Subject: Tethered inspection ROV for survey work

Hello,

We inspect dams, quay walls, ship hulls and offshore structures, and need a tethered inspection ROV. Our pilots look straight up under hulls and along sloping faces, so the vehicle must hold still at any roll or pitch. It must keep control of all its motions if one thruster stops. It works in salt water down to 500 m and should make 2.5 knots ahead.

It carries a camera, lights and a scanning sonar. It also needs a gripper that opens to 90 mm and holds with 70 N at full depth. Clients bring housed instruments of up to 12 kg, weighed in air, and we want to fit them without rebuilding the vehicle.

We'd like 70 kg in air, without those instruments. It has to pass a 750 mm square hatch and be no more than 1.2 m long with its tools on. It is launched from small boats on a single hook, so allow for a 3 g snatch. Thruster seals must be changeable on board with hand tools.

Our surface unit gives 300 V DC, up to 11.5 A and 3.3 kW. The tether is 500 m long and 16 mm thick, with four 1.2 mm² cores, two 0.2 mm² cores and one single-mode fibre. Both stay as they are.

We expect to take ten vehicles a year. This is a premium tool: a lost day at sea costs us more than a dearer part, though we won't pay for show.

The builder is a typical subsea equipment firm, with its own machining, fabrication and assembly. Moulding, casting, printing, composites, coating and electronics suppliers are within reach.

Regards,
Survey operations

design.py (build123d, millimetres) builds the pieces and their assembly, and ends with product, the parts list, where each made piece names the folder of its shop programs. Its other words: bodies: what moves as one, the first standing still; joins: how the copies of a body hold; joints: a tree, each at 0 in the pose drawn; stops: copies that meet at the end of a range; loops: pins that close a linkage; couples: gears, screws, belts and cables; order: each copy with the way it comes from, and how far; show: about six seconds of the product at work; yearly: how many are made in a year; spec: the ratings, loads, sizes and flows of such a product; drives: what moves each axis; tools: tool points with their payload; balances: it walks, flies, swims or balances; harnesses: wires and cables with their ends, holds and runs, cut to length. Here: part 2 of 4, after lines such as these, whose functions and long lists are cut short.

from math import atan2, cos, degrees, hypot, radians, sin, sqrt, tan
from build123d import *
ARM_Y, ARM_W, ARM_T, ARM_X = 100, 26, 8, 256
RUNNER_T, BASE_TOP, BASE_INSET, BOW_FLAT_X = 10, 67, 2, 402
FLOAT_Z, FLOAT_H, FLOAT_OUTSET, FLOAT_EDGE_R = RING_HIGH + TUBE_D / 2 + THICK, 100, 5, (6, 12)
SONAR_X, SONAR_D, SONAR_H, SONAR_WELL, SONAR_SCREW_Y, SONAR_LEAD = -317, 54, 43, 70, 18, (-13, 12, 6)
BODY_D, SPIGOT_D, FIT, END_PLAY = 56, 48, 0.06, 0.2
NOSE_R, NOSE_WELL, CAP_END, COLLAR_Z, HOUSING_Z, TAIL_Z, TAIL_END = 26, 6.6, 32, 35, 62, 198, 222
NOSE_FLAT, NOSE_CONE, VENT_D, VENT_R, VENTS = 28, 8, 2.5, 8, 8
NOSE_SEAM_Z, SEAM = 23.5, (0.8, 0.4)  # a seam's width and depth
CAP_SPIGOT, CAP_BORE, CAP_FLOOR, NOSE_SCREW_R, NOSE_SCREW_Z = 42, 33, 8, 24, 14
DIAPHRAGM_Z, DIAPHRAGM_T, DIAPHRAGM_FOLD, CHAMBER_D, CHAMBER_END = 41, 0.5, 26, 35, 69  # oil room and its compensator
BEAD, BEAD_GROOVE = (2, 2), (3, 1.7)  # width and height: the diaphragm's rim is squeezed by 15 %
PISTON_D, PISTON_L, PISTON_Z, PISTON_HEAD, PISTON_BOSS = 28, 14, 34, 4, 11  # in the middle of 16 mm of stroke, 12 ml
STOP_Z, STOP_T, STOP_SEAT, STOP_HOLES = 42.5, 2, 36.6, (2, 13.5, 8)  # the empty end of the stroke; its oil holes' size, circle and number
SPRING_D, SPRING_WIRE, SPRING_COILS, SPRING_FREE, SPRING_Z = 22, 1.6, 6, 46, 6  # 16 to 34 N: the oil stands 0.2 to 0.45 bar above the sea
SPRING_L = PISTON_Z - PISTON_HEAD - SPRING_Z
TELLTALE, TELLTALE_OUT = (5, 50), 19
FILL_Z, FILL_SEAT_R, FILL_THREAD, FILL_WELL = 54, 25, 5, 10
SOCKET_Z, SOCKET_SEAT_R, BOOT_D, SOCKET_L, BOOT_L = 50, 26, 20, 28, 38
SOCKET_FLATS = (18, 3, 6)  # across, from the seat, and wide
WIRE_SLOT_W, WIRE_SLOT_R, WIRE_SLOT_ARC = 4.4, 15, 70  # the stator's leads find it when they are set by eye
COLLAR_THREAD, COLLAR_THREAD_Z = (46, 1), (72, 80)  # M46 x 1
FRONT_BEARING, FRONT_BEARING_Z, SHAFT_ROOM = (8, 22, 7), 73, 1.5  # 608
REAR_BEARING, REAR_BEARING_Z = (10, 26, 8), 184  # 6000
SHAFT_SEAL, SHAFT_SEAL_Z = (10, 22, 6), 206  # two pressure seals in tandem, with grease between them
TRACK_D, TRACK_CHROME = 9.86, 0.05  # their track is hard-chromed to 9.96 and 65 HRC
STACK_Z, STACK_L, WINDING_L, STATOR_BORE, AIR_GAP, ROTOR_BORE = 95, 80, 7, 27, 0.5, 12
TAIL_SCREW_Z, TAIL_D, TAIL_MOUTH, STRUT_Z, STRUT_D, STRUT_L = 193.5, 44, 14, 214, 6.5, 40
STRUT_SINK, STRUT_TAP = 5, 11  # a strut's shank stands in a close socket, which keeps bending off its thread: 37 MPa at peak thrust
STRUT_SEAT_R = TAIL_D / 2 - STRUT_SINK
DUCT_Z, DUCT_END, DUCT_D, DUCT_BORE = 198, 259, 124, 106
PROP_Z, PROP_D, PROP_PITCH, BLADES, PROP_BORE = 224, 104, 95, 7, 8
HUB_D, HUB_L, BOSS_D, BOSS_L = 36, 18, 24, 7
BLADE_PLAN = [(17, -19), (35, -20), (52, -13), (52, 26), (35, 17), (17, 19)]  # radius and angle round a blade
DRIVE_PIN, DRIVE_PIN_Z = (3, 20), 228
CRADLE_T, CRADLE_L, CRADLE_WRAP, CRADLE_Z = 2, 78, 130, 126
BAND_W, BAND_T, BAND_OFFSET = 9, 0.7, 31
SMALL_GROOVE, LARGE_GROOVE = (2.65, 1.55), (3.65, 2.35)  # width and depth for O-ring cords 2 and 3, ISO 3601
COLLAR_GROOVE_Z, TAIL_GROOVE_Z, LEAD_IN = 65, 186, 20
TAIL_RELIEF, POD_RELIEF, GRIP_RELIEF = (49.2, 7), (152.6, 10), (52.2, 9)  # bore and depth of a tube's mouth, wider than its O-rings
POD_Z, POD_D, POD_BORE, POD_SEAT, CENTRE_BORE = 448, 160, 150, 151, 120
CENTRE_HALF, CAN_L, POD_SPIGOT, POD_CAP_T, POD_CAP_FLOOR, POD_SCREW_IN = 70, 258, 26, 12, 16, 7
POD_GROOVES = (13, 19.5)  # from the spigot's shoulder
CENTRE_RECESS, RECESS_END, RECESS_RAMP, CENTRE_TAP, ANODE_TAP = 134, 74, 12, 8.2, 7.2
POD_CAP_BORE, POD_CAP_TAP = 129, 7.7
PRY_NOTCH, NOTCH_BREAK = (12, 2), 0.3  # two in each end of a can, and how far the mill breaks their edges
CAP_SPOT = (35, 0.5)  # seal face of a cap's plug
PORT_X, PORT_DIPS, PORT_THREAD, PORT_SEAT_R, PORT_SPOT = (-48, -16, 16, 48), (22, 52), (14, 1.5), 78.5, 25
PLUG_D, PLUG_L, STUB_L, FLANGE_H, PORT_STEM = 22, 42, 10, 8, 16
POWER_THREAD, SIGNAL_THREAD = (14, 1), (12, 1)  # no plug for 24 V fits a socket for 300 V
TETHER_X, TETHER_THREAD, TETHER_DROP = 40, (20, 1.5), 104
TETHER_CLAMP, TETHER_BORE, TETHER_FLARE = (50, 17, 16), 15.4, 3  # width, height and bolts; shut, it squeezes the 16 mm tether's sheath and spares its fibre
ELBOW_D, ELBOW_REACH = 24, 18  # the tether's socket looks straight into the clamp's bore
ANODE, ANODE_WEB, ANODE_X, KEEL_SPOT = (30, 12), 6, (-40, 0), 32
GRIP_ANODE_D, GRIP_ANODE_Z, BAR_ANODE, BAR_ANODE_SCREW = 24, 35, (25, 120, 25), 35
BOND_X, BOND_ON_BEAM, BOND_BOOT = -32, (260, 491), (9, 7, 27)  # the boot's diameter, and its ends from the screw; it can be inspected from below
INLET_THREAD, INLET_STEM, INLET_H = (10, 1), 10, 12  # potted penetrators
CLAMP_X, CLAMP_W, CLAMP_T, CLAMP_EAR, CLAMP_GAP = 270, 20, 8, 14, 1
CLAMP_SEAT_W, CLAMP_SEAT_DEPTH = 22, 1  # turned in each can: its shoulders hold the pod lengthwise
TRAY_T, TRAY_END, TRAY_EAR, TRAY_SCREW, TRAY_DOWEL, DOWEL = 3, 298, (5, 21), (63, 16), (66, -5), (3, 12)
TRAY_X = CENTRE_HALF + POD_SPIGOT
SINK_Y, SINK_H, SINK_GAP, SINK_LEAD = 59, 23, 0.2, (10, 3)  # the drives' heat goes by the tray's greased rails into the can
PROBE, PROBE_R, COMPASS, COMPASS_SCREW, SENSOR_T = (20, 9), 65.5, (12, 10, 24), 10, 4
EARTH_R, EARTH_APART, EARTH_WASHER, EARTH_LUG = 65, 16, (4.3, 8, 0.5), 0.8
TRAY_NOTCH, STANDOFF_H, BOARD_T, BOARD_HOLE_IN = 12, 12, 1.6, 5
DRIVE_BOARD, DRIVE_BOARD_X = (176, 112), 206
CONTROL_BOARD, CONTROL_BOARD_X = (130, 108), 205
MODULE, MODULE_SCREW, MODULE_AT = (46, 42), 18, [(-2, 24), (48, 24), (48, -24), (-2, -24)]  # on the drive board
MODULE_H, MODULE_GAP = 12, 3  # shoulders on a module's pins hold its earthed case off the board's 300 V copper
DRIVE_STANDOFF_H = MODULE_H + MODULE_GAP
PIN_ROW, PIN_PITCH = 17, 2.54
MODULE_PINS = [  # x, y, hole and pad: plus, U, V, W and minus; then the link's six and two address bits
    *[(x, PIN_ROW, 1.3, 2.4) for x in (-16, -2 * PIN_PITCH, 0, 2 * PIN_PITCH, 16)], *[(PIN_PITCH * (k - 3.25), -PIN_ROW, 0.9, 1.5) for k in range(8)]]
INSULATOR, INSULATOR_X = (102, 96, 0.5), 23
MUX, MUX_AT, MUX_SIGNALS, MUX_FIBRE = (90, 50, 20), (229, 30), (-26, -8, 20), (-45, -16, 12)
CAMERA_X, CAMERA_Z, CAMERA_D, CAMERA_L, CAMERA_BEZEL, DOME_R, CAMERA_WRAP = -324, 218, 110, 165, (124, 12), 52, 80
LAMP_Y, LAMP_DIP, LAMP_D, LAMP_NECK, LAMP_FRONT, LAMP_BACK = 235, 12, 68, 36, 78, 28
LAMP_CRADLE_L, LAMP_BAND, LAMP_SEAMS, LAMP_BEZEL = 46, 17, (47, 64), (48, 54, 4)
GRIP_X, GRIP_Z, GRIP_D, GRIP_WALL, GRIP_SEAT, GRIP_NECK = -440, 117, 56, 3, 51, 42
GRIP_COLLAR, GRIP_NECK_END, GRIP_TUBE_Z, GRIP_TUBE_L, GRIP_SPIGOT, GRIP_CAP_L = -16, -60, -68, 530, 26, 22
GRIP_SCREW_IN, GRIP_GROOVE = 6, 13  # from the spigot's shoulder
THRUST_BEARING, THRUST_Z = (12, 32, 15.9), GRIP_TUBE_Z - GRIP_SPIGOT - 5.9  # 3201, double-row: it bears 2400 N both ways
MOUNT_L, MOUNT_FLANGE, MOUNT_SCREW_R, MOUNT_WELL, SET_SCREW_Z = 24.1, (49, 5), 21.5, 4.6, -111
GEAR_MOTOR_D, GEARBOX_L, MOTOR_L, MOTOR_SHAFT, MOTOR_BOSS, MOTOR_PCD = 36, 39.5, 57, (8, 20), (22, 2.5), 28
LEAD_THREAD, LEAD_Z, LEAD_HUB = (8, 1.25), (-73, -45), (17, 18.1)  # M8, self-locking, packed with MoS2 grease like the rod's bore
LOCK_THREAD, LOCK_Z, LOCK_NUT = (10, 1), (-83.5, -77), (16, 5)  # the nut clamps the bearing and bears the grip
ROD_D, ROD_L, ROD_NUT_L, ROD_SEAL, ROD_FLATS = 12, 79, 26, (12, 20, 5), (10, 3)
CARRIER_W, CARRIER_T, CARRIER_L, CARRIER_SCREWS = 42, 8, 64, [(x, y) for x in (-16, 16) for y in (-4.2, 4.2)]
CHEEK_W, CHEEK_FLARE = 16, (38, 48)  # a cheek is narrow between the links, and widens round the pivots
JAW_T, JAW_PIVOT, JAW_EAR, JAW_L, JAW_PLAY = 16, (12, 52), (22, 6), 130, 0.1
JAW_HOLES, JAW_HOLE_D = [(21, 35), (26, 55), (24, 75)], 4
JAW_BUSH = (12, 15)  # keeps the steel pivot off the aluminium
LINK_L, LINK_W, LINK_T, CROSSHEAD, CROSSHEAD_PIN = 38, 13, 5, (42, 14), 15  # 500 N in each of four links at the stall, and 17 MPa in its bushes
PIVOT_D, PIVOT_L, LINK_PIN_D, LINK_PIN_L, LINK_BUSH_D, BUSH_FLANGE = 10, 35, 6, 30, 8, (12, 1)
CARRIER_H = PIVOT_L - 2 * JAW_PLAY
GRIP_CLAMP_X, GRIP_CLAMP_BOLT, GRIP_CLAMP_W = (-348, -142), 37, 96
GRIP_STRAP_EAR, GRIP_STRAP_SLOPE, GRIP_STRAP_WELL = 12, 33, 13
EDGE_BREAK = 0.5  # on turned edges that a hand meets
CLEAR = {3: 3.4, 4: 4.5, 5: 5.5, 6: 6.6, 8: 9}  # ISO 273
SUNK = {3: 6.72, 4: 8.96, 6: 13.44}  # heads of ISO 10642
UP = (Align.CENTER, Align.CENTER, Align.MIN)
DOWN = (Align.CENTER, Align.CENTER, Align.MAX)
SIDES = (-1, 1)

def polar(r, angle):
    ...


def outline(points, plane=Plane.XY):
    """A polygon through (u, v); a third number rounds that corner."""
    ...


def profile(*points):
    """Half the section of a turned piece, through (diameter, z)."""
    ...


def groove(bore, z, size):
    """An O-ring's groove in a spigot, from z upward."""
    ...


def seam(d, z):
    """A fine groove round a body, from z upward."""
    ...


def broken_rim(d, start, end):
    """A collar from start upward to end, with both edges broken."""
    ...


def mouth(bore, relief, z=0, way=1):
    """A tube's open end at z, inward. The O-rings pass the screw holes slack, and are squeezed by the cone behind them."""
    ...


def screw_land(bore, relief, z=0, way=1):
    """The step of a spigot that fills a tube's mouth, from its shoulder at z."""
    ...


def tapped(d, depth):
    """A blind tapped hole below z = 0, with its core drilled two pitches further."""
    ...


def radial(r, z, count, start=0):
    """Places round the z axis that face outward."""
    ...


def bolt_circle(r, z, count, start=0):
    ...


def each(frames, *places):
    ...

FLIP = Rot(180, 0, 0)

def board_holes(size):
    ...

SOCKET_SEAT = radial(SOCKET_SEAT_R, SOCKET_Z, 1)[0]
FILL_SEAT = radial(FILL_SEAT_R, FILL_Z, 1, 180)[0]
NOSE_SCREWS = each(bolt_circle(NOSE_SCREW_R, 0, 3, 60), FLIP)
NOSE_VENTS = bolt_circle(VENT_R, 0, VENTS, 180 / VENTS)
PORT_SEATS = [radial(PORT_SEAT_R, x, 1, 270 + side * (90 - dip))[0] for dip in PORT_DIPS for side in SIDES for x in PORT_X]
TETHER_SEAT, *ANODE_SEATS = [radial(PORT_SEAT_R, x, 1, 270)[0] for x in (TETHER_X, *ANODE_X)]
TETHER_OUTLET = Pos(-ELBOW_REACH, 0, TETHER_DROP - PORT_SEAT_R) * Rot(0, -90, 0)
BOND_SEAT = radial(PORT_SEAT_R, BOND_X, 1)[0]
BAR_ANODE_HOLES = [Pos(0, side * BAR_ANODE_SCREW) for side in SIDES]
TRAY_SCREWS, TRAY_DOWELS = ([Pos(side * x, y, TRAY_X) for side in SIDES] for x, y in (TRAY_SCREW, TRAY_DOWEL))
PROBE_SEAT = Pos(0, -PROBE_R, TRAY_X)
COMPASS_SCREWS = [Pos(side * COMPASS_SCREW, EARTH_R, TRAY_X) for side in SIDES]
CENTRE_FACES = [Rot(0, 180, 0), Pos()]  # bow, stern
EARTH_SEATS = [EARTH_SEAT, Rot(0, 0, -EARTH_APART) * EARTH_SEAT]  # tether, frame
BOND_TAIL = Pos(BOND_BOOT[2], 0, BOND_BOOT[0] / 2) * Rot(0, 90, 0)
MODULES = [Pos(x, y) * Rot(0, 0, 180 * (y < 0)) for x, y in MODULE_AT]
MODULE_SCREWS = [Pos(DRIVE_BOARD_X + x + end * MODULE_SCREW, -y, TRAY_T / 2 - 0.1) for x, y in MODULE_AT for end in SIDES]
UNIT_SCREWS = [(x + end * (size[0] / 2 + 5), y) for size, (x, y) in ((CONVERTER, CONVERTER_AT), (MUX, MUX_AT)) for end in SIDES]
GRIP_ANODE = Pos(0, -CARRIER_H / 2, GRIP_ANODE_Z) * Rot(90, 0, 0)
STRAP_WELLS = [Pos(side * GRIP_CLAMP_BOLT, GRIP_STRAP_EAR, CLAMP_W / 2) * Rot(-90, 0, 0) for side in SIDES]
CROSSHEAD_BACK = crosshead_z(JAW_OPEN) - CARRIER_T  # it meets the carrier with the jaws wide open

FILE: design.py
# ---- Thruster: direct drive; pumped empty through its fill plug, then filled with oil until the tell-tale stands out as drawn
def make_nose_cap():
    lip, floor, trap = DIAPHRAGM_Z - DIAPHRAGM_T, DIAPHRAGM_Z - BEAD_GROOVE[1], CAP_SPIGOT - 2 * BEAD_GROOVE[0]
    guide, seat = TELLTALE[0] + 0.3, SPRING_D + 1
    with BuildPart() as cap:
        revolve(profile((guide, 0), (NOSE_FLAT, 0), (BODY_D, NOSE_CONE, NOSE_R), *seam(BODY_D, NOSE_SEAM_Z),
                        (BODY_D, CAP_END - EDGE_BREAK), (BODY_D - 2 * EDGE_BREAK, CAP_END), (CAP_SPIGOT - 0.1, CAP_END), (CAP_SPIGOT - 0.1, floor),
                        (trap, floor), (trap, lip), (CAP_BORE, lip, 0.6), (CAP_BORE, CAP_FLOOR), (seat, CAP_FLOOR), (seat, SPRING_Z), (guide, SPRING_Z)), Axis.Z)
        with Locations(*NOSE_SCREWS):
            CounterBoreHole(CLEAR[3] / 2, NOSE_WELL / 2, NOSE_SCREW_Z)
        with Locations(*NOSE_VENTS):
            Hole(VENT_D / 2)  # the sea presses on the piston
    return cap.part


def make_nose_ring():
    with BuildPart() as ring:
        with BuildSketch():
            Circle(BODY_D / 2)
            Circle(CAP_SPIGOT / 2 + 0.1, mode=Mode.SUBTRACT)
        extrude(amount=COLLAR_Z - CAP_END)
        with Locations(*NOSE_SCREWS):
            Hole(CLEAR[3] / 2)
    return ring.part


def make_oil_piston():
    skirt, floor, cup = PISTON_Z - PISTON_L, PISTON_Z - PISTON_HEAD, SPRING_D + 1
    grip, end = TELLTALE[0] - 0.1, TELLTALE[1] - TELLTALE_OUT
    with BuildPart() as piston:
        revolve(profile((0, PISTON_Z), (PISTON_D, PISTON_Z, 2), (PISTON_D, skirt), (cup, skirt), (cup, floor), (PISTON_BOSS, floor), (PISTON_BOSS, skirt),
                        (grip, skirt), (grip, end), (0, end)), Axis.Z)
    return piston.part


def make_oil_spring():
    return plain_ring(SPRING_D - 2 * SPRING_WIRE, SPRING_D, SPRING_L)


def make_diaphragm():
    """It rolls between the piston's skirt and the cap's bore."""
    t, fold, web, bead = DIAPHRAGM_T, DIAPHRAGM_FOLD, DIAPHRAGM_Z - DIAPHRAGM_T, DIAPHRAGM_Z - BEAD[1]
    inner, outer = (CAP_SPIGOT - BEAD_GROOVE[0] + side * BEAD[0] for side in SIDES)
    with BuildPart() as cup:
        revolve(profile((0, PISTON_Z), (PISTON_D, PISTON_Z, 2), (PISTON_D, fold, 1.2), (CAP_BORE, fold, 1.2), (CAP_BORE, web, 0.6), (inner, web), (inner, bead, 0.9), (outer, bead, 0.9),
                        (outer, DIAPHRAGM_Z), (CAP_BORE - 2 * t, DIAPHRAGM_Z, 0.6 + t), (CAP_BORE - 2 * t, fold + t, 1.2 - t), (PISTON_D + 2 * t, fold + t, 1.2 - t),
                        (PISTON_D + 2 * t, PISTON_Z + t, 2 + t), (0, PISTON_Z + t)), Axis.Z)
    return cup.part


def make_piston_stop():
    """It ends the piston's stroke and keeps the diaphragm off the wires. The nose cap holds its rim down."""
    (hole, circle, count), back = STOP_HOLES, STOP_Z + STOP_T
    with BuildPart() as stop:
        revolve(profile((0, STOP_Z), (CAP_BORE - 2, STOP_Z), (CAP_BORE + 1, DIAPHRAGM_Z), (STOP_SEAT - 0.1, DIAPHRAGM_Z), (STOP_SEAT - 0.1, back), (0, back)), Axis.Z)
        with Locations(*bolt_circle(circle, back, count)):
            Hole(hole / 2)
    return stop.part


def wire_slot():
    with BuildSketch() as slot:
        with BuildLine(mode=Mode.PRIVATE):
            middle = CenterArc((0, 0), WIRE_SLOT_R, 180 - WIRE_SLOT_ARC / 2, WIRE_SLOT_ARC)
        SlotArc(middle, WIRE_SLOT_W)
    return slot.sketch


def make_thruster_collar():
    """The spliced leads lie coiled in its chamber, between the piston's stop and a wall that hides the shaft."""
    (thread, _), (start, end), seat = COLLAR_THREAD, COLLAR_THREAD_Z, FRONT_BEARING[1]
    screw_hole, slot = tapped(3, 10.5), wire_slot()
    with BuildPart() as collar:
        revolve(profile((CAP_SPIGOT + 1, COLLAR_Z), (BODY_D, COLLAR_Z), (BODY_D, HOUSING_Z - 0.5), (BODY_D - 1, HOUSING_Z), (SPIGOT_D - FIT, HOUSING_Z),
                        *groove(SPIGOT_D, COLLAR_GROOVE_Z, SMALL_GROOVE), (SPIGOT_D - FIT, start - 3), (SPIGOT_D - 1, start - 2.5), (thread - 1.6, start - 2.5),
                        (thread - 1.6, start + 0.5), (thread, start + 0.5), (thread, end - 0.7), (thread - 1.4, end), (seat + 1, end), (seat, end - 0.5),
                        (seat, FRONT_BEARING_Z), (seat - 4, FRONT_BEARING_Z), (seat - 4, FRONT_BEARING_Z - SHAFT_ROOM), (0, FRONT_BEARING_Z - SHAFT_ROOM), (0, CHAMBER_END), (CHAMBER_D, CHAMBER_END),
                        (CHAMBER_D, STOP_Z + STOP_T), (STOP_SEAT, STOP_Z + STOP_T), (STOP_SEAT, DIAPHRAGM_Z), (CAP_SPIGOT, DIAPHRAGM_Z), (CAP_SPIGOT, COLLAR_Z + 0.5)), Axis.Z)
        with Locations(SOCKET_SEAT):
            Cylinder(BOOT_D / 2 + 0.5, 5, align=UP, mode=Mode.SUBTRACT)
            Cylinder(10 / 2, 12, align=DOWN, mode=Mode.SUBTRACT)  # M10 x 1
        with Locations(FILL_SEAT):
            Cylinder(FILL_WELL / 2, 5, align=UP, mode=Mode.SUBTRACT)
            Cylinder(FILL_THREAD / 2, 10, align=DOWN, mode=Mode.SUBTRACT)
        extrude(Pos(0, 0, CHAMBER_END) * slot, end - CHAMBER_END, dir=(0, 0, 1), mode=Mode.SUBTRACT)
        with Locations(*each([Pos(0, 0, COLLAR_Z)], *NOSE_SCREWS)):
            add(screw_hole, mode=Mode.SUBTRACT)
    return collar.part


def make_thruster_housing():
    thread, (start, end) = COLLAR_THREAD[0], COLLAR_THREAD_Z
    with BuildPart() as housing:
        revolve(profile((SPIGOT_D + 1, HOUSING_Z), (BODY_D - 1, HOUSING_Z), (BODY_D, HOUSING_Z + 0.5), (BODY_D, TAIL_Z - 0.5), (BODY_D - 1, TAIL_Z),
                        *mouth(SPIGOT_D, TAIL_RELIEF, TAIL_Z, -1), (SPIGOT_D, STACK_Z), (thread + 0.4, STACK_Z), (thread + 0.4, end), (thread, end),
                        (thread, start), (SPIGOT_D, start - 1), (SPIGOT_D, HOUSING_Z + 1.5)), Axis.Z)
        with Locations(*radial(BODY_D / 2 - 0.3, TAIL_SCREW_Z, 3, 60)):
            CounterSinkHole(CLEAR[3] / 2, SUNK[3] / 2, 6, 90)
    return housing.part


def make_thruster_tail():
    """It slides off the rear bearing; a drift through its mouth then pushes the seals out."""
    start, seat, seal = REAR_BEARING_Z, REAR_BEARING[1], SHAFT_SEAL[1]
    screw_hole = tapped(3, 8)
    with BuildPart() as tail:
        revolve(profile((seat + 1, start), (SPIGOT_D - 1, start), (SPIGOT_D - FIT, start + 1), *groove(SPIGOT_D, TAIL_GROOVE_Z, SMALL_GROOVE),
                        *screw_land(SPIGOT_D, TAIL_RELIEF, TAIL_Z, -1)[::-1], (BODY_D, TAIL_Z), (BODY_D, TAIL_Z + 3, 4), (TAIL_D, STRUT_Z - 5, 4), (TAIL_D, STRUT_Z + 4.5, 3), (HUB_D, TAIL_END),
                        (TAIL_MOUTH, TAIL_END), (TAIL_MOUTH, SHAFT_SEAL_Z), (seal, SHAFT_SEAL_Z), (seal, start + REAR_BEARING[2] + 1), (seal + 0.6, start + REAR_BEARING[2] + END_PLAY),
                        (seat, start + REAR_BEARING[2] + END_PLAY), (seat, start + 0.5)), Axis.Z)
        with Locations(*radial(TAIL_RELIEF[0] / 2, TAIL_SCREW_Z, 3, 60)):
            add(screw_hole, mode=Mode.SUBTRACT)
        with Locations(*radial(TAIL_D / 2, STRUT_Z, 3)):
            CounterBoreHole(5 / 2, STRUT_D / 2, STRUT_SINK, STRUT_SINK + STRUT_TAP)
    return tail.part


def make_propeller_shaft():
    front, rear, seat, hub = FRONT_BEARING[0] + 0.008, REAR_BEARING[0] + 0.008, ROTOR_BORE - 0.04, PROP_BORE - 0.04  # bearing seats k6
    shoulder, track, thread = FRONT_BEARING_Z + FRONT_BEARING[2], REAR_BEARING_Z + REAR_BEARING[2], PROP_Z + HUB_L + BOSS_L
    with BuildPart() as shaft:
        revolve(profile((0, FRONT_BEARING_Z), (front - 1, FRONT_BEARING_Z), (front, FRONT_BEARING_Z + 0.5), (front, shoulder), (seat - 1, shoulder), (seat, shoulder + 1),
                        (seat, STACK_Z + STACK_L), (14, STACK_Z + STACK_L), (14, REAR_BEARING_Z), (rear, REAR_BEARING_Z), (rear, track), (TRACK_D, track + 1),
                        (TRACK_D, PROP_Z - 2), (rear - 1, PROP_Z), (hub, PROP_Z), (hub, thread - 3), (hub - 1, thread - 2.5), (4.6, thread - 2.5), (4.6, thread - 0.5), (6, thread - 0.5),
                        (6, DUCT_END - 0.7), (4.6, DUCT_END), (0, DUCT_END)), Axis.Z)
        with Locations(*radial(0, DRIVE_PIN_Z, 1)):
            Cylinder(DRIVE_PIN[0] / 2, 20, mode=Mode.SUBTRACT)
    return shaft.part


def make_duct():
    with BuildPart() as duct:
        revolve(profile((DUCT_D, DUCT_Z, 2), (DUCT_D, DUCT_Z + 26, 100), (DUCT_D - 6, DUCT_END, 2), (DUCT_BORE + 3, DUCT_END, 2), (DUCT_BORE, DUCT_END - 14, 40),
                        (DUCT_BORE, DUCT_Z + 10, 14), (DUCT_D - 9, DUCT_Z, 2)), Axis.Z)
        with Locations(*radial(DUCT_D / 2, STRUT_Z, 3)):
            CounterBoreHole(STRUT_D / 2 + 0.05, 10.5 / 2, DUCT_D / 2 - STRUT_SEAT_R - STRUT_L, 12)
    return duct.part


def blade_face(x, y, hand, face):
    """Height of a blade's back (face 1) or front (-1): a screw surface, thinner toward its edges and tip."""
    angle = degrees(atan2(y, x))
    thick = (4.6 - x / 25) * (1 - 0.75 * ((angle - 3) / 29) ** 2)
    return HUB_L / 2 + hand * PROP_PITCH * (angle - 3) / 360 + face * thick / 2


def blade_plan():
    edge = [polar(*p) for p in BLADE_PLAN]
    with BuildSketch() as sketch:
        with BuildLine():
            ThreePointArc(*edge[:3])
            ThreePointArc(edge[2], (PROP_D / 2, 0), edge[3])
            ThreePointArc(*edge[3:])
            Line(edge[5], edge[0])
        make_face()
    return sketch.sketch


def propeller(hand):
    with BuildPart() as blade:
        for x in range(14, 55, 10):
            across = [x * tan(radians(angle)) for angle in (-25, -16, -7, 3, 13, 22, 31)]
            with BuildSketch(Plane.YZ.offset(x)):
                with BuildLine():
                    back = Spline(*[(y, blade_face(x, y, hand, 1)) for y in across])
                    front = Spline(*[(y, blade_face(x, y, hand, -1)) for y in across])
                    Line(back @ 0, front @ 0)
                    Line(back @ 1, front @ 1)
                make_face()
        loft()
        extrude(blade_plan(), HUB_L, dir=(0, 0, 1), mode=Mode.INTERSECT)
    with BuildPart() as screw:
        Cylinder(HUB_D / 2, HUB_L, align=UP, rotation=(0, 0, 180 / BLADES))
        Cylinder(BOSS_D / 2, HUB_L + BOSS_L, align=UP)
        with PolarLocations(0, BLADES):
            add(blade.part)
        Hole(PROP_BORE / 2)
        with BuildSketch():
            SlotCenterToCenter(DRIVE_PIN[1], DRIVE_PIN[0] + 0.1)
        extrude(amount=DRIVE_PIN_Z - PROP_Z + DRIVE_PIN[0] / 2, mode=Mode.SUBTRACT)
    return screw.part


def make_right_propeller():
    return propeller(1)


def make_left_propeller():
    return propeller(-1)


def make_stator():
    with BuildPart() as stator:
        d, coil, bore = SPIGOT_D - 0.05, SPIGOT_D - 5, STATOR_BORE + 2
        revolve(profile((STATOR_BORE, 0), (bore, 0), (bore, -WINDING_L, 2), (coil, -WINDING_L, 2), (coil, 0), (d, 0), (d, STACK_L), (coil, STACK_L),
                        (coil, STACK_L + WINDING_L, 2), (bore, STACK_L + WINDING_L, 2), (bore, STACK_L), (STATOR_BORE, STACK_L)), Axis.Z)
    return stator.part


def make_rotor():
    return plain_ring(ROTOR_BORE, STATOR_BORE - 2 * AIR_GAP, STACK_L)


# ---- Pod
def pod_spigot(z, bore):
    grooves = [p for start in POD_GROOVES for p in groove(POD_SEAT, z + start, LARGE_GROOVE)]
    return [(POD_D, z - 1), (POD_D - 2, z), *screw_land(POD_SEAT, POD_RELIEF, z), *grooves, (POD_SEAT - FIT, z + POD_SPIGOT - 1), (POD_SEAT - 1, z + POD_SPIGOT),
            (bore, z + POD_SPIGOT)]


def centre_screws():
    """Places of the pod centre's blind M4 holes in its two spigots."""
    ends = each(CENTRE_FACES, *radial(POD_RELIEF[0] / 2, CENTRE_HALF + POD_SCREW_IN, 4, 45), *TRAY_SCREWS, PROBE_SEAT)
    return ends + each(CENTRE_FACES[:1], *COMPASS_SCREWS) + EARTH_SEATS


def make_pod_centre():
    half = [*pod_spigot(CENTRE_HALF, CENTRE_BORE), (CENTRE_BORE, RECESS_END), (CENTRE_RECESS, RECESS_END - RECESS_RAMP)]
    screw_hole, anode_hole = tapped(4, CENTRE_TAP), tapped(4, ANODE_TAP)
    with BuildPart() as centre:
        revolve(profile(*half, *[(d, -z) for d, z in half[::-1]]), Axis.Z)
        for seats, spot in (([*PORT_SEATS, BOND_SEAT], PORT_SPOT), ([TETHER_SEAT, *ANODE_SEATS], KEEL_SPOT)):
            with Locations(*seats):
                Cylinder(spot / 2, 5, align=UP, mode=Mode.SUBTRACT)
        for seats, (d, _) in ((PORT_SEATS, PORT_THREAD), ([TETHER_SEAT], TETHER_THREAD), ([BOND_SEAT], INLET_THREAD)):
            with Locations(*seats):
                Cylinder(d / 2, 24, align=DOWN, mode=Mode.SUBTRACT)
        with Locations(*centre_screws()):
            add(screw_hole, mode=Mode.SUBTRACT)
        with Locations(*ANODE_SEATS):
            add(anode_hole, mode=Mode.SUBTRACT)
        with Locations(*each(CENTRE_FACES, *TRAY_DOWELS)):
            Hole((DOWEL[0] + 0.03) / 2, DOWEL[1] / 2 + 2)
    return centre.part


def make_pod_can():
    seat = POD_SPIGOT + 4
    rim = [(POD_D, EDGE_BREAK), (POD_D - 2 * EDGE_BREAK, 0), *mouth(POD_SEAT, POD_RELIEF), (POD_SEAT, seat), (POD_BORE, seat + 2)]
    root = POD_D - 2 * CLAMP_SEAT_DEPTH
    clamp_seat = [(d, CLAMP_X - CENTRE_HALF + side * CLAMP_SEAT_W / 2) for d, side in ((POD_D, 1), (root, 1), (root, -1), (POD_D, -1))]
    with BuildPart() as can:
        revolve(profile(*rim, *[(d, CAN_L - z) for d, z in rim[::-1]], *clamp_seat), Axis.Z)
        with Locations((0, 0, 0), (0, 0, CAN_L)):
            Box(2 * POD_D, PRY_NOTCH[0], 2 * PRY_NOTCH[1], mode=Mode.SUBTRACT)
        with Locations(*radial(POD_D / 2 - 0.2, POD_SCREW_IN, 4, 45), *radial(POD_D / 2 - 0.2, CAN_L - POD_SCREW_IN, 4, 45)):
            CounterSinkHole(CLEAR[4] / 2, SUNK[4] / 2, 10, 90)
    return can.part


def make_pod_cap():
    floor, seat, screw_hole = POD_CAP_FLOOR - POD_CAP_T, CAP_SPOT[1] - POD_CAP_T, tapped(4, POD_CAP_TAP)
    with BuildPart() as cap:
        revolve(profile((PORT_THREAD[0], seat), (CAP_SPOT[0], seat), (CAP_SPOT[0], -POD_CAP_T), (POD_D, -POD_CAP_T, 4), *pod_spigot(0, POD_CAP_BORE),
                        (POD_CAP_BORE, floor, 5), (PORT_THREAD[0], floor)), Axis.Z)
        with Locations(*radial(POD_RELIEF[0] / 2, POD_SCREW_IN, 4, 45)):
            add(screw_hole, mode=Mode.SUBTRACT)
    return cap.part


def half_clamp(d, width, ear, bolt, seat=0):
    """Half of a split clamp above y = 0, which reaches into a seat so deep; the screws draw the gap shut."""
    with BuildPart() as clamp:
        with BuildSketch() as face:
            Circle(d / 2 + CLAMP_T)
            Rectangle(width, 2 * ear)
            fillet(face.vertices(), 6 if ear > 15 else 4)
            Circle(d / 2 - seat, mode=Mode.SUBTRACT)
            with Locations((0, CLAMP_GAP / 2)):
                Rectangle(2 * width, width, align=(Align.CENTER, Align.MAX), mode=Mode.SUBTRACT)
        extrude(amount=CLAMP_W)
        with Locations(*[Pos(side * bolt, 0, CLAMP_W / 2) * Rot(-90, 0, 0) for side in SIDES]):
            Cylinder(CLEAR[6] / 2, ear + 1, align=UP, mode=Mode.SUBTRACT)
    return clamp.part


def make_pod_saddle():
    """It stands in the can's seat, and so holds the pod lengthwise even when the plastic has crept or is warm."""
    return half_clamp(POD_D, 2 * ARM_Y + ARM_W, FLOAT_Z - ARM_T - POD_Z, ARM_Y, CLAMP_SEAT_DEPTH)


def make_pod_strap():
    return half_clamp(POD_D, 2 * ARM_Y + ARM_W, CLAMP_EAR, ARM_Y, CLAMP_SEAT_DEPTH)


def tether_bolts():
    return [Pos(side * TETHER_CLAMP[2], TETHER_DROP, CLAMP_W / 2) * Rot(-90, 0, 0) for side in SIDES]


def tether_bore():
    """Flared at both ends."""
    wide = TETHER_BORE + 2 * TETHER_FLARE + 1
    with BuildPart() as bore:
        revolve(profile((0, -1), (wide, -1), (wide, 0), (TETHER_BORE, 0, TETHER_FLARE), (TETHER_BORE, CLAMP_W, TETHER_FLARE), (wide, CLAMP_W), (wide, CLAMP_W + 1), (0, CLAMP_W + 1)), Axis.Z)
    return bore.part


def make_tether_strap():
    """The pod's aft strap. The tether runs straight from its socket through this boss, and on through its own bend limiter to the grip."""
    strap, screw_hole, bore = make_pod_strap(), tapped(6, 15), tether_bore()
    with BuildPart() as holder:
        add(strap)
        with BuildSketch():
            Rectangle(TETHER_CLAMP[0], TETHER_DROP, align=(Align.CENTER, Align.MIN))
            Circle((POD_D + CLAMP_T) / 2, mode=Mode.SUBTRACT)
        extrude(amount=CLAMP_W)
        with Locations((0, TETHER_DROP)):
            add(bore, mode=Mode.SUBTRACT)
        roots = holder.edges().filter_by(Axis.Z)
        fillet([roots.sort_by_distance((side * TETHER_CLAMP[0] / 2, POD_D / 2 + CLAMP_T / 2, CLAMP_W / 2))[0] for side in SIDES], 8)
        with Locations(*tether_bolts()):
            add(screw_hole, mode=Mode.SUBTRACT)
    return holder.part


def make_tether_clamp():
    (width, height, bolt), bore = TETHER_CLAMP, tether_bore()
    with BuildPart() as clamp:
        extrude(outline([(-width / 2, 0), (width / 2, 0), (width / 2, height, 2), (-width / 2, height, 2)]), CLAMP_W, dir=(0, 0, 1))
        add(bore, mode=Mode.SUBTRACT)
        with Locations(*[Pos(side * bolt, 0, CLAMP_W / 2) * Rot(90, 0, 0) for side in SIDES]):
            Hole(CLEAR[6] / 2)
    return clamp.part


def tray_holes():
    boards = [(x + at, y) for size, at in ((DRIVE_BOARD, DRIVE_BOARD_X), (CONTROL_BOARD, CONTROL_BOARD_X)) for x, y in board_holes(size)]
    return boards + UNIT_SCREWS


def tray_end(hole):
    return [Pos(TRAY_X, side * hole[0], hole[1]) * Rot(0, -90, 0) for side in SIDES]


def tray_plan():
    """Tapered at its free end, where the can slides on, and notched for the wires at the other."""
    side, (lead, narrow) = POD_BORE / 2, SINK_LEAD
    half = [(TRAY_X + TRAY_NOTCH, SINK_Y, 6.5), (TRAY_X, SINK_Y), (TRAY_X, side), (TRAY_END - lead, side), (TRAY_END, side - narrow)]
    return outline(half + [(x, -y, *r) for x, y, *r in half[::-1]])


def make_tray():
    """Milled in one with its rails, and dowelled to the pod's centre, so that they run true with the can."""
    rail, ear = SINK_H / 2, TRAY_X + TRAY_EAR[0]
    side_view = outline([(TRAY_X, -rail), (TRAY_END, -rail), (TRAY_END, rail), (ear, rail), (ear, TRAY_EAR[1]), (TRAY_X, TRAY_EAR[1])], Plane.XZ)
    with BuildPart() as tray:
        with BuildSketch(Plane.YZ):
            Circle(POD_BORE / 2 - SINK_GAP)
            with GridLocations(0, POD_BORE + TRAY_T, 1, 2):
                Rectangle(2 * SINK_Y, POD_BORE, mode=Mode.SUBTRACT)
        extrude(amount=TRAY_END)
        extrude(side_view, POD_BORE, both=True, mode=Mode.INTERSECT)
        extrude(tray_plan(), POD_BORE, both=True, mode=Mode.INTERSECT)
        with Locations(*tray_end(TRAY_SCREW)):
            Hole(CLEAR[4] / 2, TRAY_EAR[0])
        with Locations(*tray_end(TRAY_DOWEL)):
            Hole(DOWEL[0] / 2, DOWEL[1] / 2 + 1)
        with Locations(*tray_holes()):
            Hole(3 / 2)
        with Locations(*MODULE_SCREWS):
            CounterSinkHole(CLEAR[3] / 2, SUNK[3] / 2, counter_sink_angle=90)
    return tray.part


def bare_board(size):
    with BuildPart() as board:
        with BuildSketch():
            Rectangle(*size)
            with Locations(*board_holes(size)):
                Circle(3.2 / 2, mode=Mode.SUBTRACT)
        extrude(amount=BOARD_T)
    return board.part


def make_drive_board():
    return bare_board(DRIVE_BOARD)


def make_control_board():
    return bare_board(CONTROL_BOARD)


def make_drive_module():
    with BuildPart() as module:
        with BuildSketch(Plane.XY.offset(-MODULE_GAP)):
            RectangleRounded(*MODULE, 2)
        extrude(amount=-MODULE_H)
        for x, y, hole, _ in MODULE_PINS:
            with Locations((x, y)):
                Cylinder(hole / 2 + 0.25, MODULE_GAP, align=DOWN)  # the pin's shoulder
        with Locations(*[Pos(end * MODULE_SCREW, 0, -DRIVE_STANDOFF_H) * FLIP for end in SIDES]):
            Hole(3 / 2, 7)
    return module.part


def make_module_insulator():
    """Self-adhesive film over the tracks and vias that face the modules."""
    with BuildPart() as film:
        with BuildSketch():
            with Locations((INSULATOR_X, 0)):
                RectangleRounded(*INSULATOR[:2], 3)
            for row in (-PIN_ROW, PIN_ROW):
                pins = [x for x, y, *_ in MODULE_PINS if y == row]
                with Locations(*each(MODULES, Pos((pins[0] + pins[-1]) / 2, row))):
                    SlotCenterToCenter(pins[-1] - pins[0], 3, mode=Mode.SUBTRACT)
        extrude(amount=INSULATOR[2])
    return film.part


def make_leak_probe():
    """Its two pins end a millimetre above the can's floor."""
    with BuildPart() as probe:
        Box(*PROBE, SENSOR_T, align=UP)
        Hole(CLEAR[4] / 2)
        with Locations(*[Pos(side * 5, 0, SENSOR_T / 2) * Rot(90, 0, 0) for side in SIDES]):
            Cylinder(0.75, POD_BORE / 2 - 1 - PROBE_R, align=UP)
    return probe.part


def make_compass():
    with BuildPart() as compass:
        Box(*COMPASS, align=UP)
        Box(2 * COMPASS_SCREW + COMPASS[1], COMPASS[1], SENSOR_T, align=UP)
        with GridLocations(2 * COMPASS_SCREW, 0, 2, 1):
            Hole(CLEAR[4] / 2)
    return compass.part


def button_anode(d, height):
    with BuildPart() as anode:
        revolve(profile((CLEAR[4], 0), (d, 0), (d - 3, height, 3), (9, height), (9, ANODE_WEB), (CLEAR[4], ANODE_WEB)), Axis.Z)
    return anode.part

def make_frame_anode():
    with BuildPart() as anode:
        Box(*BAR_ANODE, align=UP)
        fillet(anode.edges().filter_by(Axis.Z) + anode.edges().group_by(Axis.Z)[-1], 4)
        with Locations(*each([Pos(0, 0, BAR_ANODE[2])], *BAR_ANODE_HOLES)):
            CounterBoreHole(CLEAR[6] / 2, 12 / 2, BAR_ANODE[2] - ANODE_WEB)
    return anode.part


def make_bond_terminal():
    """A stainless tongue, whose crimp is moulded over together with the cable's sheath."""
    d, start, end = BOND_BOOT
    with BuildPart() as terminal:
        with BuildSketch():
            Circle(EARTH_WASHER[1] / 2)
            Rectangle(start + 2, d / 2, align=(Align.MIN, Align.CENTER))
        extrude(amount=EARTH_LUG)
        Hole(EARTH_WASHER[0] / 2)
        with Locations(BOND_TAIL):
            Cylinder(d / 2 + 0.2, end - start, align=DOWN)
    return terminal.part


def flanged_case(size):
    with BuildPart() as case:
        Box(*size, align=UP)
        chamfer(case.edges().group_by(Axis.Z)[-1], 1)
        Box(size[0] + 20, 16, 3, align=UP)
        with GridLocations(size[0] + 10, 0, 2, 1):
            Hole(CLEAR[3] / 2)
    return case.part


def make_multiplexer():
    case = flanged_case(MUX)
    with BuildPart() as mux:
        add(case)
        with Locations(MUX_SIGNALS):
            Box(6.1, 22.7, 5.5, align=DOWN, mode=Mode.SUBTRACT)  # JST XH 8
        with Locations(MUX_FIBRE):
            Box(21, 6.4, 9.4, mode=Mode.SUBTRACT)  # LC adapter
    return mux.part


# ---- Gripper
def make_gripper_nose():
    seat, (_, seal, seal_w) = THRUST_BEARING[1], ROD_SEAL
    side_hole, mount_hole, face_hole = tapped(3, 9.5), tapped(3, 6.5), tapped(4, 10)
    with BuildPart() as nose:
        revolve(profile((seat + 1, THRUST_Z), (GRIP_SEAT - 2, THRUST_Z), (GRIP_SEAT - 2, GRIP_TUBE_Z - GRIP_SPIGOT), (GRIP_SEAT - 1, GRIP_TUBE_Z - GRIP_SPIGOT),
                        (GRIP_SEAT - FIT, GRIP_TUBE_Z - GRIP_SPIGOT + 1), *groove(GRIP_SEAT, GRIP_TUBE_Z - GRIP_GROOVE - SMALL_GROOVE[0], SMALL_GROOVE),
                        *screw_land(GRIP_SEAT, GRIP_RELIEF, GRIP_TUBE_Z, -1)[::-1], *broken_rim(GRIP_D, GRIP_TUBE_Z, GRIP_NECK_END), (GRIP_NECK, GRIP_NECK_END), (GRIP_NECK, GRIP_COLLAR),
                        *broken_rim(GRIP_D, GRIP_COLLAR, 0), (seal + 0.6, 0), (seal, -0.6), (seal, -seal_w - 0.3), (ROD_D, -seal_w - 0.3), (ROD_D, -50), (18, -52), (18, -72), (24, -72),
                        (24, THRUST_Z + THRUST_BEARING[2]), (seat, THRUST_Z + THRUST_BEARING[2]), (seat, THRUST_Z + 0.5)), Axis.Z)
        with Locations(*radial(GRIP_RELIEF[0] / 2, GRIP_TUBE_Z - GRIP_SCREW_IN, 3, 90)):
            add(side_hole, mode=Mode.SUBTRACT)
        with Locations(*each(bolt_circle(MOUNT_SCREW_R, THRUST_Z, 4), FLIP)):
            add(mount_hole, mode=Mode.SUBTRACT)
        with Locations(*CARRIER_SCREWS):
            add(face_hole, mode=Mode.SUBTRACT)
    return nose.part


def make_gripper_tube():
    rim = [(GRIP_D, 0), *mouth(GRIP_SEAT, GRIP_RELIEF), (GRIP_SEAT, GRIP_SPIGOT + 1), (GRIP_D - 2 * GRIP_WALL, GRIP_SPIGOT + 2)]
    with BuildPart() as tube:
        revolve(profile(*rim, *[(d, GRIP_TUBE_L - z) for d, z in rim[::-1]]), Axis.Z)
        with Locations(*radial(GRIP_D / 2, GRIP_SCREW_IN, 3, 90), *radial(GRIP_D / 2, GRIP_TUBE_L - GRIP_SCREW_IN, 3, 90)):
            Hole(CLEAR[3] / 2, 6)
    return tube.part


def make_gripper_cap():
    side_hole = tapped(3, 9.5)
    with BuildPart() as cap:
        revolve(profile((10, -GRIP_CAP_L), (GRIP_D, -GRIP_CAP_L, 14), (GRIP_D, 0), *screw_land(GRIP_SEAT, GRIP_RELIEF), *groove(GRIP_SEAT, GRIP_GROOVE, SMALL_GROOVE),
                        (GRIP_SEAT - FIT, GRIP_SPIGOT - 1), (GRIP_SEAT - 1, GRIP_SPIGOT), (24, GRIP_SPIGOT), (24, -10), (10, -10)), Axis.Z)
        with Locations(*radial(GRIP_RELIEF[0] / 2, GRIP_SCREW_IN, 3, 90)):
            add(side_hole, mode=Mode.SUBTRACT)
    return cap.part


def make_motor_mount():
    flange, thick = MOUNT_FLANGE
    with BuildPart() as mount:
        revolve(profile((MOTOR_BOSS[0] + 1, 0), (GEAR_MOTOR_D, 0), (GEAR_MOTOR_D, MOUNT_L - thick), (flange, MOUNT_L - thick), (flange, MOUNT_L), (20, MOUNT_L),
                        (20, 3), (MOTOR_BOSS[0] + 0.1, 3), (MOTOR_BOSS[0] + 0.1, 0.5)), Axis.Z)
        with Locations(*bolt_circle(MOTOR_PCD / 2, MOUNT_L, 4, 45)):
            CounterBoreHole(CLEAR[3] / 2, 6 / 2, MOUNT_WELL)
        with Locations(*bolt_circle(MOUNT_SCREW_R, MOUNT_L, 4)):
            Hole(CLEAR[3] / 2)
        with Locations(*radial(GEAR_MOTOR_D / 2, SET_SCREW_Z - THRUST_Z + MOUNT_L, 1)):
            Hole(6 / 2, 12)  # the set screw's way in
    return mount.part


def make_lead_screw():
    (hub, hub_l), (d, _), (start, end), bore = LEAD_HUB, LEAD_THREAD, LEAD_Z, MOTOR_SHAFT[0]
    back, journal, nut, lock = THRUST_Z - hub_l, THRUST_BEARING[0] + 0.008, LOCK_THREAD[0], LOCK_Z
    with BuildPart() as screw:
        revolve(profile((0, back + 16), (bore - 0.2, back + 16), (bore - 0.2, back + 15), (bore, back + 15), (bore, back + 0.5), (bore + 1, back), (hub, back), (hub, THRUST_Z), (journal, THRUST_Z),
                        (journal, lock[0] - 2.1), (journal - 1, lock[0] - 1.6), (nut - 1.4, lock[0] - 1.6), (nut - 1.4, lock[0]), (nut, lock[0]), (nut, lock[1] - 0.6), (nut - 1.2, lock[1]),
                        (d - 1.6, lock[1]), (d - 1.6, start), (d, start), (d, end - 0.8), (d - 1.6, end), (0, end)), Axis.Z)
        with Locations(*radial(hub / 2, SET_SCREW_Z, 1)):
            Hole(4 / 2, 7)
    return screw.part


def make_push_rod():
    d, nut, tip = ROD_D - FIT, tapped(LEAD_THREAD[0], ROD_NUT_L), tapped(6, 16)
    with BuildPart() as rod:
        revolve(profile((0, -ROD_L), (d - 1, -ROD_L), (d, 1.5 - ROD_L), (d, -0.5), (d - 1, 0), (0, 0)), Axis.Z)
        add(tip, mode=Mode.SUBTRACT)
        with GridLocations(ROD_FLATS[0] + ROD_D, 0, 2, 1):
            Box(ROD_D, ROD_D, ROD_FLATS[1] + 0.2, align=DOWN, mode=Mode.SUBTRACT)
        with Locations(Pos(0, 0, -ROD_L) * FLIP):
            add(nut, mode=Mode.SUBTRACT)
    return rod.part


def make_jaw_carrier():
    """A clevis: the pivots stand in both cheeks, and the crosshead slides between them."""
    half = [(CARRIER_W / 2, 0), (CARRIER_W / 2, CARRIER_T), (CHEEK_W / 2, CARRIER_T, 6.5), (CHEEK_W / 2, CHEEK_FLARE[0], 6.5), (CARRIER_W / 2, CHEEK_FLARE[1], 9), (CARRIER_W / 2, CARRIER_L, 9)]
    with BuildPart() as carrier:
        extrude(outline(half + [(-x, *rest) for x, *rest in half[::-1]], Plane.XZ), CARRIER_H / 2, both=True)
        with Locations((0, 0, CARRIER_T)):
            Box(CARRIER_W, JAW_T + 2 * JAW_PLAY, CARRIER_L, align=UP, mode=Mode.SUBTRACT)
        Cylinder(ROD_D / 2 + 0.25, CARRIER_T, align=UP, mode=Mode.SUBTRACT)
        with Locations(*[(x, y, CARRIER_T) for x, y in CARRIER_SCREWS]):
            CounterBoreHole(CLEAR[4] / 2, 7.5 / 2, 4.5)
        with Locations(*[Pos(side * JAW_PIVOT[0], 0, JAW_PIVOT[1]) * Rot(90, 0, 0) for side in SIDES]):
            Cylinder(PIVOT_D / 2, CARRIER_H, mode=Mode.SUBTRACT)
        with Locations(GRIP_ANODE):
            Hole(4 / 2, CARRIER_H / 2)
    return carrier.part


def make_crosshead():
    with BuildPart() as head:
        with Locations((0, CROSSHEAD[1] / 2 - CROSSHEAD_BACK)):
            Box(*CROSSHEAD, JAW_T)
        fillet(head.edges().filter_by(Axis.Z), 3)
        with GridLocations(2 * CROSSHEAD_PIN, 0, 2, 1):
            Hole(LINK_PIN_D / 2)
        Cylinder(CLEAR[6] / 2, 40, rotation=(90, 0, 0), mode=Mode.SUBTRACT)
        with Locations((0, -CROSSHEAD_BACK)):
            Box(ROD_FLATS[0] + 0.1, 2 * ROD_FLATS[1], JAW_T, mode=Mode.SUBTRACT)  # keeps the rod from turning
    return head.part


def make_jaw():
    """Drawn shut, about its pivot: x outward, y forward."""
    middle = -JAW_PIVOT[0]
    with BuildPart() as jaw:
        with BuildSketch() as face:
            with BuildLine():
                Polyline((-4, 20), (-10, 8), (-10, -10), (10, -10), (30, -1), (30, 14))
                ThreePointArc((30, 14), (30, 80), (middle, JAW_L))
                Line((middle, JAW_L), (middle, JAW_L - 10))
                ThreePointArc((middle, JAW_L - 10), (18, 70), (-4, 20))
            make_face()
            fillet(face.vertices().filter_by(lambda v: v.Y < 10), 8)
        extrude(amount=JAW_T / 2, both=True)
        Hole(JAW_BUSH[0] / 2)
        with Locations(JAW_EAR):
            Hole(LINK_PIN_D / 2)
        with Locations(*JAW_HOLES):
            Hole(JAW_HOLE_D / 2)
    return jaw.part


def make_jaw_link():
    with BuildPart() as link:
        with BuildSketch():
            with Locations((LINK_L / 2, 0)):
                SlotCenterToCenter(LINK_L, LINK_W)
        extrude(amount=LINK_T)
        with Locations((0, 0), (LINK_L, 0)):
            Hole(LINK_BUSH_D / 2)
    return link.part


def make_gripper_saddle():
    return half_clamp(GRIP_D, GRIP_CLAMP_W, GRIP_Z - BASE_TOP, GRIP_CLAMP_BOLT)


def make_gripper_strap():
    """Its shoulders slope from the crown, and the bolts' heads are sunk in them."""
    crown = GRIP_D / 2 + CLAMP_T
    apex = crown / cos(radians(GRIP_STRAP_SLOPE))
    half = [(GRIP_CLAMP_W / 2, CLAMP_GAP / 2), (GRIP_CLAMP_W / 2, apex - GRIP_CLAMP_W / 2 * tan(radians(GRIP_STRAP_SLOPE)))]
    with BuildPart() as strap:
        extrude(outline([*half, (0, apex, crown), *[(-x, y) for x, y in half[::-1]]]), CLAMP_W, dir=(0, 0, 1))
        Hole(GRIP_D / 2)
        with Locations(*STRAP_WELLS):
            Hole(CLEAR[6] / 2)
            Cylinder(GRIP_STRAP_WELL / 2, crown, align=UP, mode=Mode.SUBTRACT)
    return strap.part


# ---- Bought parts
def plain_ring(bore, outside, height):
    with BuildPart() as ring:
        Cylinder(outside / 2, height, align=UP)
        Hole(bore / 2)
    return ring.part


def socket_screw(section, key, top, depth):
    with BuildPart() as screw:
        revolve(profile(*section), Axis.Z)
        with BuildSketch(Plane.XY.offset(top)):
            RegularPolygon(key / 2, 6, major_radius=False)
        extrude(amount=-depth, mode=Mode.SUBTRACT)
    return screw.part


def cap_screw(d, length):
    head, key = {3: (5.5, 2.5), 4: (7, 3), 6: (10, 5), 8: (13, 6)}[d]
    return socket_screw([(0, -length), (d, -length), (d, 0), (head, 0), (head, d), (0, d)], key, d, d / 2)


def button_screw(d, length):
    head, key = {3: (5.7, 2), 6: (10.5, 4)}[d]
    return socket_screw([(0, -length), (d, -length), (d, 0), (head, 0), (head, 0.2 * d), (0.9 * d, 0.55 * d), (0, 0.55 * d)], key, 0.55 * d, d / 3)


def sunk_screw(d, length):
    return socket_screw([(0, -length), (d, -length), (d, (d - SUNK[d]) / 2), (SUNK[d], 0), (0, 0)], 2 * d / 3, 0, d / 3)


def coarse_screw(length):
    return socket_screw([(0, -length), (0.4, -length), (5, 6 - length), (5, -2.5), (10, 0), (0, 0)], 3, 0, 2)


def shoulder_screw(d, length, thread, thread_l):
    """ISO 7379, with its origin under the shoulder."""
    head, high = {5: (10, 4.5), 8: (16, 7)}[thread]
    return socket_screw([(0, -thread_l), (thread, -thread_l), (thread, 0), (d - 0.04, 0), (d - 0.04, length), (head, length), (head, length + high), (0, length + high)], d // 2, length + high, 2.5)


def lock_nut(d):
    flats, hexagon, height = {5: (8, 4.7, 6.2), 6: (10, 5.2, 7), 8: (13, 6.8, 9.2)}[d]
    with BuildPart() as nut:
        with BuildSketch():
            RegularPolygon(flats / 2, 6, major_radius=False)
        extrude(amount=hexagon)
        Cylinder(flats / 2 - 0.5, height, align=UP)
        Hole(d / 2)
    return nut.part


def make_link_bush():
    (flange, thick), d, length = BUSH_FLANGE, LINK_BUSH_D + 0.04, (LINK_PIN_L - JAW_T) / 2 - JAW_PLAY
    with BuildPart() as bush:
        revolve(profile((LINK_PIN_D, 0), (flange, 0), (flange, thick), (d, thick), (d, length), (LINK_PIN_D, length)), Axis.Z)
    return bush.part


def parallel_pin(d, length):
    with BuildPart() as pin:
        Cylinder(d / 2, length, align=UP)
        chamfer(pin.edges().filter_by(GeomType.CIRCLE), d / 10)
    return pin.part


def standoff(height):
    with BuildPart() as post:
        with BuildSketch():
            RegularPolygon(2.75, 6, major_radius=False)
        extrude(amount=-height)
        Cylinder(1.5, height + 6, align=DOWN)
        Hole(1.5, 7)
    return post.part


def inner_ring(bore, outside, width):
    return plain_ring(bore, bore + 0.32 * (outside - bore), width)


def outer_ring(bore, outside, width):
    return plain_ring(bore + 0.32 * (outside - bore) + 0.1, outside, width)


def o_ring(bore, cord):
    with BuildPart() as ring:
        Torus((bore + cord) / 2, cord / 2)
    return ring.part


def lip_seal(bore, outside, width):
    """Its open side faces +z."""
    with BuildPart() as seal:
        revolve(profile((bore + 2, 0), (outside, 0), (outside, width), (outside - 2.5, width), (outside - 2.5, 0.3 * width), (bore + 4, 0.3 * width),
                        (bore + 4, 0.95 * width), (bore + 2, 0.95 * width), (bore - 0.4, 0.72 * width)), Axis.Z)
    return seal.part


def make_spindle_nut():
    flats, height = LOCK_NUT
    with BuildPart() as nut:
        with BuildSketch():
            RegularPolygon(flats / 2, 6, major_radius=False)
        extrude(amount=height)
        revolve(profile((LOCK_THREAD[0], 0), (flats, 0), (flats + 3, 1), (flats + 3, height - 1), (flats, height), (LOCK_THREAD[0], height)), Axis.Z, mode=Mode.INTERSECT)
    return nut.part


def band_clamp(d, wrap):
    """A worm-drive band, drawn tight round a body and its cradle."""
    lift = wrap / 2 + degrees(atan2(sqrt((d / 2 + CRADLE_T) ** 2 - (d / 2) ** 2), d / 2))
    with BuildPart() as band:
        for grow, mode in ((BAND_T, Mode.ADD), (0, Mode.SUBTRACT)):
            r, back = d / 2 + grow, d / 2 + CRADLE_T + grow
            with BuildSketch():
                with BuildLine():
                    over = ThreePointArc(polar(r, lift - 180), (r, 0), polar(r, 180 - lift))
                    under = ThreePointArc(polar(back, 180 - wrap / 2), (-back, 0), polar(back, 180 + wrap / 2))
                    Line(over @ 1, under @ 0)
                    Line(under @ 1, over @ 0)
                make_face()
            extrude(amount=BAND_W / 2, both=True, mode=mode)
        with Locations(Rot(0, 0, 165 - lift) * Pos(d / 2 + 3.2, 0) * Rot(90, 0, 0)):
            Box(6, BAND_W + 1, 10)
            Cylinder(2.5, 11, align=UP)
    return band.part


def make_thruster_socket():
    across, start, wide = SOCKET_FLATS
    with BuildPart() as socket:
        revolve(profile((0, -7), (10, -7), (10, 0), (BOOT_D, 0), (BOOT_D, SOCKET_L - 0.5), (BOOT_D - 1, SOCKET_L), (POWER_THREAD[0], SOCKET_L),
                        (POWER_THREAD[0], SOCKET_L + STUB_L), (0, SOCKET_L + STUB_L)), Axis.Z)
        with Locations(*[(0, side * (across + BOOT_D) / 2, start) for side in SIDES]):
            Box(BOOT_D, BOOT_D, wide, align=UP, mode=Mode.SUBTRACT)
    return socket.part


def make_thruster_boot():
    with BuildPart() as boot:
        revolve(profile((0, STUB_L + 1), (POWER_THREAD[0], STUB_L + 1), (POWER_THREAD[0], 0), (BOOT_D, 0), (BOOT_D, 6), (13, BOOT_L, 1), (0, BOOT_L)), Axis.Z)
    return boot.part


def port_fitting(*above, stem=PORT_THREAD[0], flats=19):
    """A hexagon on a port's thread, with a face seal, and what stands on it."""
    with BuildPart() as fitting:
        revolve(profile((0, -PORT_STEM), (stem, -PORT_STEM), (stem, 1), *above), Axis.Z)
        with BuildSketch():
            RegularPolygon(flats / 2, 6, major_radius=False)
        extrude(amount=FLANGE_H)
    return fitting.part


def bulkhead_socket(shell):
    return port_fitting((shell[0], FLANGE_H), (shell[0], FLANGE_H + STUB_L), (0, FLANGE_H + STUB_L))


def make_tether_socket():
    """An elbow: it is turned to look aft, and locked by its nut."""
    d, top = TETHER_THREAD[0], TETHER_DROP - PORT_SEAT_R + ELBOW_D / 2 + 2
    body = port_fitting((d, FLANGE_H), (ELBOW_D, FLANGE_H), (ELBOW_D, top, 2), (0, top), stem=d, flats=27)
    with BuildPart() as socket:
        add(body)
        with Locations(TETHER_OUTLET):
            Cylinder(ELBOW_D / 2 - 0.5, ELBOW_REACH, align=DOWN)
            Cylinder(d / 2, STUB_L, align=UP)
    return socket.part


def make_depth_sensor():
    body = port_fitting((17, 1), (17, 14, 1), (4, 14), (4, 10), (0, 10))
    with BuildPart() as sensor:
        add(body)
        with Locations((0, 0, -PORT_STEM)):
            Box(10.3, 4.9, 5.5, align=UP, mode=Mode.SUBTRACT)  # JST PH 4
    return sensor.part


def make_port_plug():
    return socket_screw([(0, -12), (PORT_THREAD[0], -12), (PORT_THREAD[0], 0), (22, 0), (22, 4, 1), (0, 4)], 6, 4, 5)


def make_fill_plug():
    return socket_screw([(0, -7), (FILL_THREAD, -7), (FILL_THREAD, 0), (FILL_WELL - 0.5, 0), (FILL_WELL - 0.5, 2.8, 1), (0, 2.8)], 3, 2.8, 2)


def cable_plug(shell):
    with BuildPart() as plug:
        revolve(profile((0, STUB_L + 1), (shell[0], STUB_L + 1), (shell[0], 0), (PLUG_D, 0), (PLUG_D, PLUG_L - 10, 2), (15, PLUG_L - 10), (12, PLUG_L), (0, PLUG_L)), Axis.Z)
    return plug.part


def make_tether_cap():
    d = TETHER_THREAD[0]
    with BuildPart() as cap:
        revolve(profile((0, STUB_L + 1), (d, STUB_L + 1), (d, 0), (d + 6, 0), (d + 6, STUB_L + 5, 3), (0, STUB_L + 5)), Axis.Z)
    return cap.part


def make_penetrator():
    d = INLET_THREAD[0]
    with BuildPart() as inlet:
        revolve(profile((0, -INLET_STEM), (d, -INLET_STEM), (d, 0), (16, 0), (16, 5), (12, 5), (9, INLET_H), (0, INLET_H)), Axis.Z)
    return inlet.part


def make_lamp_body():
    stub, neck, (glass, rim, deep) = -LAMP_BACK - STUB_L, LAMP_CRADLE_L / 2 + 2, LAMP_BEZEL
    with BuildPart() as lamp:
        revolve(profile((0, stub), (SIGNAL_THREAD[0], stub), (SIGNAL_THREAD[0], -LAMP_BACK), (LAMP_NECK, -LAMP_BACK, 2), (LAMP_NECK, neck), (44, neck), (48, neck + 6), (LAMP_D, neck + 16, 4),
                        *[p for z in LAMP_SEAMS for p in seam(LAMP_D, z)], (LAMP_D, LAMP_FRONT, 3), (rim, LAMP_FRONT), (rim, LAMP_FRONT - deep), (glass, LAMP_FRONT - deep),
                        (glass, LAMP_FRONT - 10), (42, LAMP_FRONT - 10), (42, LAMP_FRONT - 16), (0, LAMP_FRONT - 16)), Axis.Z)
    return lamp.part


def make_lamp_bezel():
    glass, rim, deep = LAMP_BEZEL
    with BuildPart() as bezel:
        revolve(profile((glass, -deep), (rim, -deep), (rim, 0), (rim - 1, 0)), Axis.Z)
    return bezel.part


def make_lamp_glass():
    with BuildPart() as glass:
        Cylinder(LAMP_BEZEL[0] / 2, 6, align=UP)
    return glass.part


def make_lamp_leds():
    with BuildPart() as leds:
        Cylinder(41 / 2, 2, align=UP)
        with Locations((0, 0), *[polar(13, 60 * k) for k in range(6)]):
            Cylinder(4, 4, align=UP)
    return leds.part


def make_camera_housing():
    (bezel, wide), stub = CAMERA_BEZEL, -CAMERA_L - STUB_L
    with BuildPart() as housing:
        revolve(profile((0, stub), (SIGNAL_THREAD[0], stub), (SIGNAL_THREAD[0], -CAMERA_L), (CAMERA_D, -CAMERA_L, 6), (CAMERA_D, 19 - CAMERA_L), (CAMERA_D - 2, 20 - CAMERA_L),
                        (CAMERA_D, 21 - CAMERA_L), (CAMERA_D, -wide), (bezel, -wide, 2), (bezel, 0, 2), (2 * DOME_R - 12, 0), (2 * DOME_R - 12, -70), (0, -70)), Axis.Z)
        with PolarLocations(DOME_R + 4.5, 8):
            Cylinder(2.75, 2, align=UP)
    return housing.part


def make_camera_dome():
    with BuildPart() as dome:
        with BuildSketch(Plane.XZ):
            Circle(DOME_R)
            Circle(DOME_R - 5, mode=Mode.SUBTRACT)
            Rectangle(DOME_R, DOME_R, align=(Align.MIN, Align.MIN), mode=Mode.INTERSECT)
        revolve(axis=Axis.Z)
    return dome.part


def make_camera_block():
    with BuildPart() as block:
        Box(50, 56, 70, align=DOWN)
        revolve(profile((0, 0), (44, 0), (44, 26, 1), (36, 26), (32, 22), (0, 24)), Axis.Z)
    return block.part


def make_sonar():
    with BuildPart() as sonar:
        revolve(profile((0, 0), (SONAR_D, 0), (SONAR_D, 10), (SONAR_D - 3, 11), (SONAR_D - 4, SONAR_H, 9), (0, SONAR_H)), Axis.Z)
        with Locations((SONAR_LEAD[0], 0)):
            Cylinder(SONAR_LEAD[1] / 2, SONAR_LEAD[2], align=DOWN)
        with GridLocations(0, 2 * SONAR_SCREW_Y, 1, 2):
            Cylinder(4 / 2, 9, align=UP, mode=Mode.SUBTRACT)
    return sonar.part


def make_gear_motor():
    end = -GEARBOX_L - MOTOR_L
    with BuildPart() as motor:
        revolve(profile((0, end - 2), (11, end - 2), (11, end), (GEAR_MOTOR_D - 0.2, end, 1), (GEAR_MOTOR_D - 0.2, -GEARBOX_L), (GEAR_MOTOR_D, -GEARBOX_L), (GEAR_MOTOR_D, 0),
                        (MOTOR_BOSS[0], 0), MOTOR_BOSS, (MOTOR_SHAFT[0] + 0.2, MOTOR_BOSS[1]), (MOTOR_SHAFT[0] + 0.2, -7), (0, -7)), Axis.Z)
        with PolarLocations(MOTOR_PCD / 2, 4, 45):
            Hole(3 / 2, 7)
        with Locations((12, 0, end), (-12, 0, end)):
            Box(0.5, 3, 6, align=DOWN)  # terminals
    return motor.part


def make_gear_motor_shaft():
    d, length = MOTOR_SHAFT
    with BuildPart() as shaft:
        revolve(profile((0, -7), (d, -7), (d, length - 0.4), (d - 0.8, length), (0, length)), Axis.Z)
        with Locations((d - 1, 0, length)):
            Box(d, d, 15, align=DOWN, mode=Mode.SUBTRACT)
    return shaft.part


def copies(piece, places, *within):
    return [at * piece for at in each(places, *(within or [Pos()]))]


def at_z(*heights):
    return [Pos(0, 0, z) for z in heights]
